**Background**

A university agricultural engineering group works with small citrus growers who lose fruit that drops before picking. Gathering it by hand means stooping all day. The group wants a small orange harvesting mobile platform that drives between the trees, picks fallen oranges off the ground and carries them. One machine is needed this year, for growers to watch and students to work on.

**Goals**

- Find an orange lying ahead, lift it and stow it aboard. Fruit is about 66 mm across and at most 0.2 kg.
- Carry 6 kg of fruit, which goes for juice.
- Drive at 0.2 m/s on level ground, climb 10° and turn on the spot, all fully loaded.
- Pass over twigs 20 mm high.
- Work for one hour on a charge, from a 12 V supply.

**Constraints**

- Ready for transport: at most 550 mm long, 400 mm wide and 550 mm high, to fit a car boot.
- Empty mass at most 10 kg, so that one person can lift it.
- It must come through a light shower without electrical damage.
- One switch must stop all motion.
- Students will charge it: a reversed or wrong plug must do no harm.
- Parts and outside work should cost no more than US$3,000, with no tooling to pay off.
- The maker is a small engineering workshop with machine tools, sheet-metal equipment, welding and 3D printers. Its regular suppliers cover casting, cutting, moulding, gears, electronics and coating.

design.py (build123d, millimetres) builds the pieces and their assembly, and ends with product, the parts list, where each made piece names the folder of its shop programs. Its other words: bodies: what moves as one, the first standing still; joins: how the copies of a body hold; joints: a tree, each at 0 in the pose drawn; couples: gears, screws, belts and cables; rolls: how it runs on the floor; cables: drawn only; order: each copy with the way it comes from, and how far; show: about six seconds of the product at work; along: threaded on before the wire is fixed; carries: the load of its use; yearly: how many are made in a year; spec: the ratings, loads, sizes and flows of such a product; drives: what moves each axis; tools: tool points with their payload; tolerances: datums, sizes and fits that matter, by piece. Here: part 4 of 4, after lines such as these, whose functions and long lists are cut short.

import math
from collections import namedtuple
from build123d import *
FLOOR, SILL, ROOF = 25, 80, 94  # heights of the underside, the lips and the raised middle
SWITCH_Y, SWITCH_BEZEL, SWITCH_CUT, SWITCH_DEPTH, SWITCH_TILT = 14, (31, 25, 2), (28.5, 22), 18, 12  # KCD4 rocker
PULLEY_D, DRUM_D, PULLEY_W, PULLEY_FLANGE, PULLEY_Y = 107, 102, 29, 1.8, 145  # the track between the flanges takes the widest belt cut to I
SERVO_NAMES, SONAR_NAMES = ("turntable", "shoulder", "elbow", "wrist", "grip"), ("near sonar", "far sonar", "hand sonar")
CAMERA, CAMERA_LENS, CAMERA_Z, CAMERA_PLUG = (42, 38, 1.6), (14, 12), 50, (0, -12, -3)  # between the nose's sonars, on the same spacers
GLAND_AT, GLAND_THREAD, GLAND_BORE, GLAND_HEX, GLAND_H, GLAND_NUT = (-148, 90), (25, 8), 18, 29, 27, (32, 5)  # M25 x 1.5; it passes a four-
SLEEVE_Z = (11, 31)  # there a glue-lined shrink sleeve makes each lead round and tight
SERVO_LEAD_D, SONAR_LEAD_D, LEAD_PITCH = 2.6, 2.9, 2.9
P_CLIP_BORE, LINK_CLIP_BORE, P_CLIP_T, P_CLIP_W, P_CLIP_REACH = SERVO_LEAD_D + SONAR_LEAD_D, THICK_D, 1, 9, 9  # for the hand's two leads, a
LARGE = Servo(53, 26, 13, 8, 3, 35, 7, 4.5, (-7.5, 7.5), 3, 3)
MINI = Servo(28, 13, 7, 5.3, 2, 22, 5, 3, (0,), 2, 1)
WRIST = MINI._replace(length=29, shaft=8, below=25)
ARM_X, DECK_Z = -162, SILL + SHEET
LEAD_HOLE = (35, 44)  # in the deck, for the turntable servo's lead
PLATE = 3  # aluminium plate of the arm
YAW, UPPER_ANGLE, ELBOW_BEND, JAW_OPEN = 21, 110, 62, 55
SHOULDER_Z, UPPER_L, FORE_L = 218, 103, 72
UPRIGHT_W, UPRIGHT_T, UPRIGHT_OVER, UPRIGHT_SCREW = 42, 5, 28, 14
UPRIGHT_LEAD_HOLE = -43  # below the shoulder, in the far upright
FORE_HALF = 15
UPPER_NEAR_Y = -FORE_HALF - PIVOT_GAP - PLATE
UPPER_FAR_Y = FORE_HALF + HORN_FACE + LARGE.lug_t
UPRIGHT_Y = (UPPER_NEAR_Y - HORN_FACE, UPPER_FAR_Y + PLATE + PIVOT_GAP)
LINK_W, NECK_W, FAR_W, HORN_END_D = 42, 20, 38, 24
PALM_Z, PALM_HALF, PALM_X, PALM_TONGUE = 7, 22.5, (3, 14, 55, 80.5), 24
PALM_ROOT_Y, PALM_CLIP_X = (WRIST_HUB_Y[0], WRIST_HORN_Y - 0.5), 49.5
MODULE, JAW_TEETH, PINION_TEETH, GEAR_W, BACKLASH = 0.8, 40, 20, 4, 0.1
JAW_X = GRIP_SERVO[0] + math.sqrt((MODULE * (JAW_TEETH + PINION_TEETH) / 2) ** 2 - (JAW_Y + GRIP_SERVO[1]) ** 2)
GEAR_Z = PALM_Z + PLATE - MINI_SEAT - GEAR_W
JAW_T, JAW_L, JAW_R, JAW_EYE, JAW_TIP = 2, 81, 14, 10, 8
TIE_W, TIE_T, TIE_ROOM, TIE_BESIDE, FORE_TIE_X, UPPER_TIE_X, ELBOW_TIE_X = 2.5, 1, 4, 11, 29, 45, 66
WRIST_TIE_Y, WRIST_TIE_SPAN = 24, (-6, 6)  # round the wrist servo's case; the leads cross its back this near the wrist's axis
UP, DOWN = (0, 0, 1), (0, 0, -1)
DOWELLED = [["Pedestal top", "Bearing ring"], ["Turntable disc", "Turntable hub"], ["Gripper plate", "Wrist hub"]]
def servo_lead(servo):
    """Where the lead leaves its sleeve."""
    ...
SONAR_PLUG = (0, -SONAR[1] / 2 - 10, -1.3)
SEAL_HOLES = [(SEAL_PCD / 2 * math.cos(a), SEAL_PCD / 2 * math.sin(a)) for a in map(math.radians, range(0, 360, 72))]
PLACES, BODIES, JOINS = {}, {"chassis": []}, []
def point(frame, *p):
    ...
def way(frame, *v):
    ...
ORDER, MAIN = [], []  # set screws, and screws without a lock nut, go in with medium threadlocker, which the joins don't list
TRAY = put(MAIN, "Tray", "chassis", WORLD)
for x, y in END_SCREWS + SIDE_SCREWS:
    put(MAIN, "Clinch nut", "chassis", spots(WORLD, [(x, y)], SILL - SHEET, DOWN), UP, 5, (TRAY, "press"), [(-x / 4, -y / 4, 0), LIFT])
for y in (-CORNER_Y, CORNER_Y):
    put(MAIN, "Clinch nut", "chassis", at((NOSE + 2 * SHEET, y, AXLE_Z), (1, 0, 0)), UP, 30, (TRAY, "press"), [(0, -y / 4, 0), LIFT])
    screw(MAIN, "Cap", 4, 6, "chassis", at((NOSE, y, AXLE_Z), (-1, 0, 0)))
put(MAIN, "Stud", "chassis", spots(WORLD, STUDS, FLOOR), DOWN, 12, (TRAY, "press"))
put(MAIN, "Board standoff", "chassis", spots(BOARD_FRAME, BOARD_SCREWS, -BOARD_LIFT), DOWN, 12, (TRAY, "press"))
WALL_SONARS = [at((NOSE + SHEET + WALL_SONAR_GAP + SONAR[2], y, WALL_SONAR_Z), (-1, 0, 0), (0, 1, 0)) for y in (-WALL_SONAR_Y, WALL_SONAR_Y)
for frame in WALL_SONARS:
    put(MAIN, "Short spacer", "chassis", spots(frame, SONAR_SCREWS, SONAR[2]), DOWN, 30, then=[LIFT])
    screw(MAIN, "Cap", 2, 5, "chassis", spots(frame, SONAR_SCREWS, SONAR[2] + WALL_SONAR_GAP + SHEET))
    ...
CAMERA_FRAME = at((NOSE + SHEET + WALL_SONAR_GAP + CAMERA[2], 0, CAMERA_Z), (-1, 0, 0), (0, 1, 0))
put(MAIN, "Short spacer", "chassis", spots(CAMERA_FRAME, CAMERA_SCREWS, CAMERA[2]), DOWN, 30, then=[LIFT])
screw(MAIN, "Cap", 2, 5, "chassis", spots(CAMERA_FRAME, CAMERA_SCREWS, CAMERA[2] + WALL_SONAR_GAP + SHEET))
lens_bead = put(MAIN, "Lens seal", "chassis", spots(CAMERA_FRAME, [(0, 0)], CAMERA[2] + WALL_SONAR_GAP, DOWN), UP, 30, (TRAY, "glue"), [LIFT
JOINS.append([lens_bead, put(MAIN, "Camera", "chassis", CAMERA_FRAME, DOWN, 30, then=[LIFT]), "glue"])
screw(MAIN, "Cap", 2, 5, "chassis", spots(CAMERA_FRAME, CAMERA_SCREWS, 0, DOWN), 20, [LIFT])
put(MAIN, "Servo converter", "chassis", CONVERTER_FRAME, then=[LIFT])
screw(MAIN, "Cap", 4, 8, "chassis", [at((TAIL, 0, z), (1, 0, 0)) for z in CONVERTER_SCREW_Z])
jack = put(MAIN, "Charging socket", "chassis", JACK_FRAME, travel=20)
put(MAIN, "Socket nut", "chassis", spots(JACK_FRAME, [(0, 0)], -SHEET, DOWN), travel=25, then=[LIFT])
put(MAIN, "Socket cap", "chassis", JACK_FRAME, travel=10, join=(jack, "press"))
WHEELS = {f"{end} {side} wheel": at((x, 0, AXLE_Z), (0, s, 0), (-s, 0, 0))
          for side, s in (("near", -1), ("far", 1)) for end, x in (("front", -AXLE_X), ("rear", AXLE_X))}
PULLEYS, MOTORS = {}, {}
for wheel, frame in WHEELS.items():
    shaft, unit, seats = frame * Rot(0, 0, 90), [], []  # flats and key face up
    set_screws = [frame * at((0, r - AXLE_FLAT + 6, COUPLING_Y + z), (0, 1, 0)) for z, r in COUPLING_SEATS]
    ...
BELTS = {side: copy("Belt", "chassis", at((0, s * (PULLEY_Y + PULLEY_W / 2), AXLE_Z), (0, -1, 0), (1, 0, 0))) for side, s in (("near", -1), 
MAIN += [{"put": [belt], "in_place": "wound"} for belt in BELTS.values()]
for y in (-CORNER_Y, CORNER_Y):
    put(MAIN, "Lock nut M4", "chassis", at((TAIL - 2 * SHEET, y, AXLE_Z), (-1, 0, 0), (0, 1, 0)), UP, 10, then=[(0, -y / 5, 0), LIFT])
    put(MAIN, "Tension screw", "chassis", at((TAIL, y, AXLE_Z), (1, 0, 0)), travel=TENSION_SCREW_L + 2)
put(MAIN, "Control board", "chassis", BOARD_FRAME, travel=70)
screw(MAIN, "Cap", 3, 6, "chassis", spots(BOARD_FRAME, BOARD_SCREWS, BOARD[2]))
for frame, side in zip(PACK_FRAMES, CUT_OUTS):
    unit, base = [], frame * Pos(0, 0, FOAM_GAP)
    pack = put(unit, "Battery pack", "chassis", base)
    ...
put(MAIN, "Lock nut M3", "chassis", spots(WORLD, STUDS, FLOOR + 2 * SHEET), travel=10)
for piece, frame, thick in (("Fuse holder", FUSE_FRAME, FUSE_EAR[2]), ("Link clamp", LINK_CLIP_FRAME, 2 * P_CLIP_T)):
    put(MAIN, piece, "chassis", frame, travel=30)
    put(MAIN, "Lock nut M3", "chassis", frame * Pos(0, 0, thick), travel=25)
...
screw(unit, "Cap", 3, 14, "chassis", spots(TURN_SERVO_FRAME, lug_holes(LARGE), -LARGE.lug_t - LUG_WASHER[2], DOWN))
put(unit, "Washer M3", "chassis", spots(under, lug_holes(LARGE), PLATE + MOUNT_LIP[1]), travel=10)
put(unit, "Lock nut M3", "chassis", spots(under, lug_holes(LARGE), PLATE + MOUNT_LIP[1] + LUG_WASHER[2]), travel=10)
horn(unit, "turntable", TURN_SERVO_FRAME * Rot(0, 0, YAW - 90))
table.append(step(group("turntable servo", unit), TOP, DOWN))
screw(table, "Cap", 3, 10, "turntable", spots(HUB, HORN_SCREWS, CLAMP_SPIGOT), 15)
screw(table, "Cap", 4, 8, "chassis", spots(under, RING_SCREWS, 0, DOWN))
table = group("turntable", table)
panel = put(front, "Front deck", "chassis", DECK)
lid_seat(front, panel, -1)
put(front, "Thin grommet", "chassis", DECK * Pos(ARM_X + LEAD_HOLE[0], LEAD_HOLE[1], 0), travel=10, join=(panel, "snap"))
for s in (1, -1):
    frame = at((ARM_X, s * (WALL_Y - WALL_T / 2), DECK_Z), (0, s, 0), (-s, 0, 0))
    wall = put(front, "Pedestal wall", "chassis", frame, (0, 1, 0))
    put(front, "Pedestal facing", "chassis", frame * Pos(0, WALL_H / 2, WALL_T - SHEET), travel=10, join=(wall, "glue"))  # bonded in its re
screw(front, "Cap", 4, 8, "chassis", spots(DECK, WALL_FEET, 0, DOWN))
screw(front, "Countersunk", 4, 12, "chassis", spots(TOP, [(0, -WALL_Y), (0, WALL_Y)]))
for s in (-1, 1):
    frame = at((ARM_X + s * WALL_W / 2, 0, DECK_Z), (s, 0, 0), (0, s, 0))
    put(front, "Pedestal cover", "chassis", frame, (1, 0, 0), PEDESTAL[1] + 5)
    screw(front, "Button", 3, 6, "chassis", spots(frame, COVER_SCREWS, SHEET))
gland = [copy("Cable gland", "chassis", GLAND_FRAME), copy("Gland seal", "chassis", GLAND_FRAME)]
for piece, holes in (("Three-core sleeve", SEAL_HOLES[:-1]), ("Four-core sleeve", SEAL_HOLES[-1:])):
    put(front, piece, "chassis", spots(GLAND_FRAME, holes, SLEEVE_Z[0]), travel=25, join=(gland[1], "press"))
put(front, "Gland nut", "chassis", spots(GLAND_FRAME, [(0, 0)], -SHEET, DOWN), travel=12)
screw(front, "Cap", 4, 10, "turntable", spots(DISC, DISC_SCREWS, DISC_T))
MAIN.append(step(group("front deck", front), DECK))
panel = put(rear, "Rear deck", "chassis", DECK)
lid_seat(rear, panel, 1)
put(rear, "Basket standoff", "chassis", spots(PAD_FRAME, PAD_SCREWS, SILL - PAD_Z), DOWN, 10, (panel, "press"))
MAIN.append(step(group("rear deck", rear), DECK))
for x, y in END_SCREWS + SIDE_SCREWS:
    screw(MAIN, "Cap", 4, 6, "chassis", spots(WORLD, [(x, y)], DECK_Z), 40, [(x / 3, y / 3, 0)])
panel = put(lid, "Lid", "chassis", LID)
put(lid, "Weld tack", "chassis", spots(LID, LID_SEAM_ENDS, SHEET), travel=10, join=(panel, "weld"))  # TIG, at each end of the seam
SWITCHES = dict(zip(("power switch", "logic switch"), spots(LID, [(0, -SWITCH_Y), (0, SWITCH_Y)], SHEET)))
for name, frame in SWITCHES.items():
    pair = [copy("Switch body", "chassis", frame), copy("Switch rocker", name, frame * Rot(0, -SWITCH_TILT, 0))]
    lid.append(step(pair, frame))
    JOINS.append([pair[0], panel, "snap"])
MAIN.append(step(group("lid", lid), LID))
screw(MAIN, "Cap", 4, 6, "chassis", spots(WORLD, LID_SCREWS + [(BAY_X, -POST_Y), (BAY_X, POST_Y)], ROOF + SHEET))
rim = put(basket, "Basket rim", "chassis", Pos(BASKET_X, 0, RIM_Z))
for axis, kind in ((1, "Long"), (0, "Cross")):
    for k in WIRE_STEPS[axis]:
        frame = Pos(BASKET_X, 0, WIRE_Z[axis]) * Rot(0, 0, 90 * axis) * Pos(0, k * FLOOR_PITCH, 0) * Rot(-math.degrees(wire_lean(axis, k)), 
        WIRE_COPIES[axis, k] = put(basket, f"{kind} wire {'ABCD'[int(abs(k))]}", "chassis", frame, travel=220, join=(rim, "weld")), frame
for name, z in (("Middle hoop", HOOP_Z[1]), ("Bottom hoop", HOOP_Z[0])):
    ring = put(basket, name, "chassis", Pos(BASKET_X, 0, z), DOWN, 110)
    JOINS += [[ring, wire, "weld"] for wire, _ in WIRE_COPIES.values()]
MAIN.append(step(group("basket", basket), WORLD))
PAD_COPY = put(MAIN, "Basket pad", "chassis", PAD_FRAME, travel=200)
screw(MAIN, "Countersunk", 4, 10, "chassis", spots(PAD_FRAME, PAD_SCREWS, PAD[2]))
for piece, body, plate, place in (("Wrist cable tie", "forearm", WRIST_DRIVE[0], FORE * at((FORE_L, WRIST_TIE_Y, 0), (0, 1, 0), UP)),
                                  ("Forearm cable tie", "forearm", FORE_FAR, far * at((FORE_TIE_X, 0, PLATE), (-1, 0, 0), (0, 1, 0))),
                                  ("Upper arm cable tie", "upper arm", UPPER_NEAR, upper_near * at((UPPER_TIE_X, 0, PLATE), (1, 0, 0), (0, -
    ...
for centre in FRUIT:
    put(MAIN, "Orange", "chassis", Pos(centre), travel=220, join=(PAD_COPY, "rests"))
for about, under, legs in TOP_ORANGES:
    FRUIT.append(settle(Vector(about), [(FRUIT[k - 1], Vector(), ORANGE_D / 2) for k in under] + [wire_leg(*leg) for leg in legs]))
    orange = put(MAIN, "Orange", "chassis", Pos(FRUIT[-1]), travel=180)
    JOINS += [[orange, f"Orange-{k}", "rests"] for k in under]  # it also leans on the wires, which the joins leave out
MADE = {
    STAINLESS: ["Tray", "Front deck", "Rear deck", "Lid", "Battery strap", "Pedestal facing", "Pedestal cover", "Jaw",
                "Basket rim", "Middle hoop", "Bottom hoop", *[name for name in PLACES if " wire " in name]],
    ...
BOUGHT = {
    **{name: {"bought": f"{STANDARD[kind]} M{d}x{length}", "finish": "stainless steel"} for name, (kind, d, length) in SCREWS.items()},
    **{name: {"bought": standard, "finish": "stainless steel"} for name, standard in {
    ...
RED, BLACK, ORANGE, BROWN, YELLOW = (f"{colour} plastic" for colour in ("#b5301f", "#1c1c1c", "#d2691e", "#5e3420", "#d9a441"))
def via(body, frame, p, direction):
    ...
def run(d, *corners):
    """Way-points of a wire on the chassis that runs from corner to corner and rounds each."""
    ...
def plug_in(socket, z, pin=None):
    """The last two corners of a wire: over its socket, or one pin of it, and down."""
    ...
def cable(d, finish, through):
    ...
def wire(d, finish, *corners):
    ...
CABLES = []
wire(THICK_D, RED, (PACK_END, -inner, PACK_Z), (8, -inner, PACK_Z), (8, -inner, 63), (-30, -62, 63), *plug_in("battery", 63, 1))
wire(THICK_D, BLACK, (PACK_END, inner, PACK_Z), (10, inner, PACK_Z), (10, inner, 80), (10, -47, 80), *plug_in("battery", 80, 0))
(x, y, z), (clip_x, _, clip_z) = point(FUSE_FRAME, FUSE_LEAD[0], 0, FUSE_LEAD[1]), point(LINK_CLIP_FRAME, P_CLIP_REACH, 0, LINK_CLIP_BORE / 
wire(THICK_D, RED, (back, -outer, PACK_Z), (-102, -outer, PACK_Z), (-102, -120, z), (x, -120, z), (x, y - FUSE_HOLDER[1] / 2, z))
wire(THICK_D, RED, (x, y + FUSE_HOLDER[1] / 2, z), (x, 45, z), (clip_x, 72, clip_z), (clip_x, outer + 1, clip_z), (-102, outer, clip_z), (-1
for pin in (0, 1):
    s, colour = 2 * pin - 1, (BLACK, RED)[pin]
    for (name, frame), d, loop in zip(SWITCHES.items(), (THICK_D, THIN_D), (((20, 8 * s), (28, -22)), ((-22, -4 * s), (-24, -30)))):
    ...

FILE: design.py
for name, frame, turn in zip(SONAR_NAMES, WALL_SONARS, ((-120, -40), (-140, -10))):
    x, y, z = point(frame, *SONAR_PLUG)
    wire(SONAR_LEAD_D, YELLOW, (x, y, z), (x, y, 75.5), (-165, y, 75.5), (*turn, 75.5), *plug_in(name, 75.5))
x, y, z = point(CAMERA_FRAME, *CAMERA_PLUG)  # the camera's lead runs between the motors' ends, under the far sonar's
wire(SONAR_LEAD_D, YELLOW, (x, y, z), (x, y, 72), *plug_in("camera", 72))

# The turntable servo's lead stays inside the pedestal
GROMMET = (ARM_X + LEAD_HOLE[0], LEAD_HOLE[1])
x, y, z = point(TURN_SERVO_FRAME, *servo_lead(LARGE))
wire(SERVO_LEAD_D, ORANGE, (x, y, z), (x, y - 10, z), (ARM_X + 28, y - 10, z + 3), (ARM_X + 28, 20, 100), (*GROMMET, 100), (*GROMMET, 56), *plug_in("turntable", 56))


def lead_out(body, frame, servo):
    return via(body, frame, servo_lead(servo), (-1, 0, 0))


def abreast(k, body, frame, p, direction, across):
    """A way-point of three leads that lie side by side: k is -1 for the wrist's, 0 for the grip's, which passes through p, and 1 for the hand sonar's."""
    along = Vector(direction).normalized()
    side = (Vector(across) - along * along.dot(Vector(across))).normalized()
    return via(body, frame, Vector(p) + side * (k * LEAD_PITCH), direction)


def round_wrist(k):
    """The hand's leads go through its clamp, and in a loop of 85 to the tie round the wrist servo: enough for the wrist's range, too short to reach the elbow's plate."""
    x, z = PALM_CLIP_X - P_CLIP_REACH + (SERVO_LEAD_D if k else -SONAR_LEAD_D) / 2, PALM_Z + PLATE + P_CLIP_T + P_CLIP_BORE / 2
    return [via("hand", HAND, (x, -P_CLIP_W / 2 - 2, z), (0, 1, 0)), via("hand", HAND, (x, P_CLIP_W / 2 + 0.5, z), (0, 1, 0)),
            abreast(k, "hand", HAND, (13, 41, 28), (-0.8, 0.3, -0.5), (-0.5, 1, -0.8))]


# From the wrist servo's tie they run taut into the forearm, inboard of the upper arm's far plate; then from the forearm's tie round the elbow,
# down the upper arm's back to its tie, and in under the shoulder
WRIST_BACK = WRIST.width / 2 + SONAR_LEAD_D / 2 + 0.1
ALONG_ARM = [*[("forearm", FORE, (FORE_L, WRIST_TIE_Y + dy, WRIST_BACK), (0, -1, 0), (1, 0, 0)) for dy in (2, -1)],
             ("forearm", FORE, (68, 13.5, 21), (-0.6, 0.1, 0.9), (0.8, -0.2, 0.9)),
             ("forearm", FORE, (43, 10, 19), (-0.5, -0.3, -0.8), (-0.1, 0, 0.9)),
             ("forearm", FORE, (FORE_TIE_X, FORE_HALF - PLATE - TIE_ROOM / 2, 2), (-1, 0.1, -0.5), UP),
             ("forearm", FORE, (6, 3, 9), (-0.4, -0.4, 0.8), (0.1, -0.1, 1)),
             ("forearm", FORE, (-11, -10, 30), (-0.6, -0.2, 0.1), (0.7, 0.1, 0.7)),
             ("upper arm", UPPER, (77, -23, 31), (-1, 0.1, -0.9), (0.3, -0.2, 0.8)),
             ("upper arm", UPPER, (UPPER_TIE_X, UPPER_NEAR_Y - TIE_ROOM / 2, NECK_W / 2 + 4), (-1, 0.1, 0), UP),
             ("upper arm", UPPER, (20, -12, 14), (-0.9, 0.5, -0.2), (0.3, -0.4, 0.9)),
             ("turntable", SHOULDER, (-5, 1, -14), (0.2, 0.3, -0.8), (-0.8, -0.5, 0))]


def along_arm(k):
    return [abreast(k, *p) for p in ALONG_ARM]


def bundled(body, frame, p, direction, hole):
    """A way-point of the five leads together; each keeps the place that it has in the gland's seal."""
    side = Vector(direction).cross(Vector(UP)).normalized()
    return via(body, frame, Vector(p) + (side * hole[1] - side.cross(Vector(direction).normalized()) * hole[0]) / 2, direction)

# Leads of the arm: tied along the links and slack at each joint. They leave by the far upright's grommet, which turns with them, and lie in a loop
# that is long enough for the turntable's whole range. Under the gland they dip before they rise to their plugs, so that no water runs along them.
ARM_LEADS = {
    "shoulder": (BROWN, [lead_out("turntable", SHOULDER_SERVO_FRAME, LARGE), via("turntable", SHOULDER, (11, -61, 26), (0.6, 0.2, -0.1)),
                         via("turntable", SHOULDER, (49, -22, -16), (-0.1, 0.5, -1)), via("turntable", SHOULDER, (25, -4, -47), (-0.7, 0.4, -0.2))]),
    "elbow": (RED, [lead_out("upper arm", ELBOW_SERVO_FRAME, LARGE), via("upper arm", UPPER, (ELBOW_TIE_X, UPPER_FAR_Y + PLATE + TIE_ROOM / 2, -10), (-0.6, 0, -1)),
                    via("upper arm", UPPER, (48, 33, -25), (-0.9, -0.4, -0.2)), via("upper arm", UPPER, (26, 18, -18), (-1, -0.6, 0.5)),
                    via("turntable", SHOULDER, (9, 10, -16), (-0.1, 0, -1))]),
    "wrist": (RED, [lead_out("forearm", WRIST_SERVO_FRAME, WRIST), via("forearm", FORE, (FORE_L + 18, 45, 1), (0, 0.8, 0.2)),
                    via("forearm", FORE, (FORE_L + 8, 54, 6), (-0.8, -0.1, 0.2)), via("forearm", FORE, (FORE_L - 3, 43, WRIST_BACK), (-0.1, -0.6, 0)), *along_arm(-1)]),
    "grip": (ORANGE, [lead_out("hand", GRIP_SERVO_FRAME, MINI), via("hand", HAND, (32, -28, 22), (0.7, 0, -0.7)), *round_wrist(0), *along_arm(0)]),
    "hand sonar": (YELLOW, [via("hand", HAND_SONAR, SONAR_PLUG, (0, -1, 0)), via("hand", HAND, (48, -29, 20), (-0.5, 0.1, -0.5)), *round_wrist(1), *along_arm(1)]),
}
SLACK = [("turntable", SHOULDER, (0, UPRIGHT_Y[1] - 6, UPRIGHT_LEAD_HOLE), (0, 1, 0)), ("turntable", SHOULDER, (0, UPRIGHT_Y[1] + UPRIGHT_T + 4, UPRIGHT_LEAD_HOLE), (0, 1, 0)),
         ("turntable", SHOULDER, (14, 59, -56), (0.7, -0.1, -0.8)), ("chassis", TOP, (30, 46, 6), (1, -0.1, 0)), ("chassis", TOP, (46, 61, 5), (-0.1, 1, 0)),
         ("chassis", TOP, (24, 79, 5), (-0.8, 0.4, -0.2))]
TO_BOARD = Vector(1, -1).normalized()
for (name, (finish, points)), hole, level in zip(ARM_LEADS.items(), SEAL_HOLES, (62, 59, 65, 68, 71)):
    d, ahead = SONAR_LEAD_D if name in SONAR_NAMES else SERVO_LEAD_D, Vector(hole).dot(TO_BOARD)
    fall = Vector(GLAND_AT) + Vector(hole)
    rise, dip = fall + TO_BOARD * (34 - 2 * ahead), FLOOR + 10 + ahead
    down = [(fall.X, fall.Y, DECK_Z + SLEEVE_Z[1]), (fall.X, fall.Y, dip), (rise.X, rise.Y, dip), (rise.X, rise.Y, level), *plug_in(name, level)]
    cable(d, finish, [*points, *[bundled(*p, hole) for p in SLACK], *run(d, *down)])




def hinge(name, on, moves, frame, axis, limits=None, **more):
    return {"name": name, "type": "hinge", "on": on, "moves": moves, "at": point(frame, 0, 0, 0), "axis": way(frame, *axis),
            **({"range": list(limits)} if limits else {}), **more}


def arm_pose(yaw, upper, bend, wrist):
    return {"turntable": yaw - YAW, "shoulder": UPPER_ANGLE - upper, "elbow": bend - ELBOW_BEND, "wrist": wrist}


PICK, DROP = (185, -35, -28), (55, 15, 35)  # upper arm above level, bend of the elbow and of the wrist
PITCH_AXIS = (0, 1, 0)  # positive turns a link toward the basket
ROLL_AXIS = lambda frame: (0, 0, way(frame, *UP)[1])

product = {
    "name": "Orange-harvesting mobile platform",
    "yearly": 1,
    "pieces": {**{name: {"folder": name.lower().replace(" ", "_"), "material": material, "finish": finish}
                  for (material, finish), names in MADE.items() for name in names}, **BOUGHT},
    "bodies": BODIES,
    "joins": JOINS,
    "joints": [
        *[hinge(wheel, "chassis", wheel, frame * Pos(0, 0, PULLEY_Y + PULLEY_W / 2), ROLL_AXIS(frame)) for wheel, frame in WHEELS.items()],
        hinge("turntable", "chassis", "turntable", HUB, UP, (-85 - YAW, 85 - YAW)),
        hinge("shoulder", "turntable", "upper arm", SHOULDER, PITCH_AXIS, (UPPER_ANGLE - 195, UPPER_ANGLE - 25)),
        hinge("elbow", "upper arm", "forearm", FORE, PITCH_AXIS, (-85 - ELBOW_BEND, 85 - ELBOW_BEND)),
        hinge("wrist", "forearm", "hand", HAND, PITCH_AXIS, (-67, 103)),
        hinge("grip", "hand", "near jaw", JAWS["near jaw"], DOWN, (-JAW_OPEN, 60 - JAW_OPEN)),
        hinge("far jaw", "hand", "far jaw", JAWS["far jaw"], UP, (-JAW_OPEN, 60 - JAW_OPEN)),
        hinge("pinion", "hand", "pinion", GRIP_SERVO_FRAME, DOWN),
        *[hinge(name, "chassis", name, frame, PITCH_AXIS, (0, 2 * SWITCH_TILT), holds_by=[f"Switch rocker-{k}", f"Switch body-{k}"])
          for k, (name, frame) in enumerate(SWITCHES.items(), 1)],
    ],
    "couples": [
        *[{"follows": f"rear {side} wheel", "drive": f"front {side} wheel", "between": [PULLEYS[f"rear {side} wheel"], PULLEYS[f"front {side} wheel"]], "belt": belt}
          for side, belt in BELTS.items()],
        {"follows": "far jaw", "drive": "grip", "ratio": 1, "between": [GEARS["far jaw"], GEARS["near jaw"]]},
        {"follows": "pinion", "drive": "grip", "ratio": JAW_TEETH / PINION_TEETH, "between": [PINION, GEARS["near jaw"]]},
    ],
    "rolls": {"along": [1, 0, 0], "wheels": [[wheel, PULLEYS[wheel]] for wheel in WHEELS]},
    # A gear motor's peak is that at its driver's limit of 1.76 A. A servo is sold by its stall torque (peak); rated is half of it, for the seconds of a pick.
    # The grip's are those through its gears, at 90%.
    "drives": [
        *[{"joint": wheel, "by": MOTORS[wheel], "rated": 1.8, "peak": 2.3, "speed": 310} for wheel in WHEELS],
        *[{"joint": joint, "by": pair, "rated": 1.7, "peak": 3.4, "speed": 180}
          for joint, pair in (("turntable", TURN_DRIVE), ("shoulder", SHOULDER_DRIVE), ("elbow", ELBOW_DRIVE))],
        {"joint": "wrist", "by": WRIST_DRIVE, "rated": 0.41, "peak": 0.83, "speed": 300},
        {"joint": "grip", "by": GRIP_DRIVE, "rated": 0.36, "peak": 0.72, "speed": 170},
    ],
    "tools": [{"on": "Gripper plate-1", "at": point(HAND, JAW_X + JAW_L, 0, GEAR_Z - JAW_T / 2), "payload_kg": 0.2}],
    "carries": [{"on": ["Basket pad-1"], "newtons": 60}],
    "tolerances": {"together": DOWELLED},
    # Rails. 12 V: two 6 V NiMH packs in series, with the 15 A blade fuse in their link; XT60 plug. Charging inlet and logic lie behind a resettable 1.5 A fuse.
    #   Drives, 12 V, 14.1 A with everything stalled: through the 16 A power switch (near), which stops every motor and servo; 2 mm2 wire, XT60 plug.
    #   Servos, 7.4 V, 10.3 A all stalled: from the 12 A converter, which then takes 7.1 A of the drive rail; 2 mm2 wire, XT30 plugs.
    #     A MOSFET in this rail is off until D10 switches it on.
    #   Logic, 12 V 0.2 A: through the logic switch (far), on a Micro-Fit plug, to the Nano, whose regulator gives the sonars and the ADC 5 V 46 mA.
    #     A 5 V switching regulator on the board gives the camera its 140 mA.
    #     The ADC, an ADS7828 on A4 A5, reads the servos' currents and the battery; the Nano stops at 10 V.
    #   Charging, 1 A: from a delta-V charger for ten NiMH cells, with a timer, which has a GX12 plug and stays outside the robot. The current passes
    #     a cut-out on each pack, which opens at 50 C, and a diode against a reversed or shorted plug; 0.75 mm2 wire and an NV plug, KK plugs for the cut-outs.
    # Gear motors: each on a DRV8251A of its own, which limits it to 1.76 A and has dead time and a thermal cut-out; two 0.75 mm2 wires and a VH plug each.
    #   Near pair D6, D11, its current on A7; far pair D3, D5, its current on A6. The Nano shuts off a track that stays at the limit for two seconds.
    # Servos, each on its three-core lead, a keyed plug, a shunt and a resettable fuse against shorts, with its own potentiometer and driver: turntable D12,
    #   shoulder D9, elbow D7 (2.5 A stall), wrist D4 (1.8 A), grip D2 (1 A). The Nano backs off a servo that takes over 60% of its stall current for 0.5 s,
    #   or over 25% for 20 s, and so stops the cups on the fruit; if the current stays for two seconds more, it switches the rail off.
    # Sonars, each on a four-core lead: near D13 A0, far A1 A2, hand A3 D8. The camera, on a four-core lead too, shares A4 A5 with the ADC.
    # No brakes, encoders or fans.
    "cables": CABLES,
    "order": ORDER + MAIN,
    "show": [
        {"move": {"roll": -200, **arm_pose(-45, 150, -30, 0)}, "seconds": 1.4},
        {"move": arm_pose(20, 160, -25, -5), "seconds": 0.7},
        {"move": arm_pose(20, *PICK), "seconds": 0.7},
        {"move": {"grip": -JAW_OPEN}, "seconds": 0.5},
        {"move": arm_pose(10, 110, 20, 0), "seconds": 1.3},
        {"move": arm_pose(-10, *DROP), "seconds": 1.1},
        {"move": {"grip": 0}, "seconds": 0.5},
        {"move": arm_pose(YAW, UPPER_ANGLE, ELBOW_BEND, 0), "seconds": 0.8},
    ],
    "spec": {"grams": 7700, "size": [480, 360, 478], "volts": 12, "watts": 170, "run_hours": 1},
}
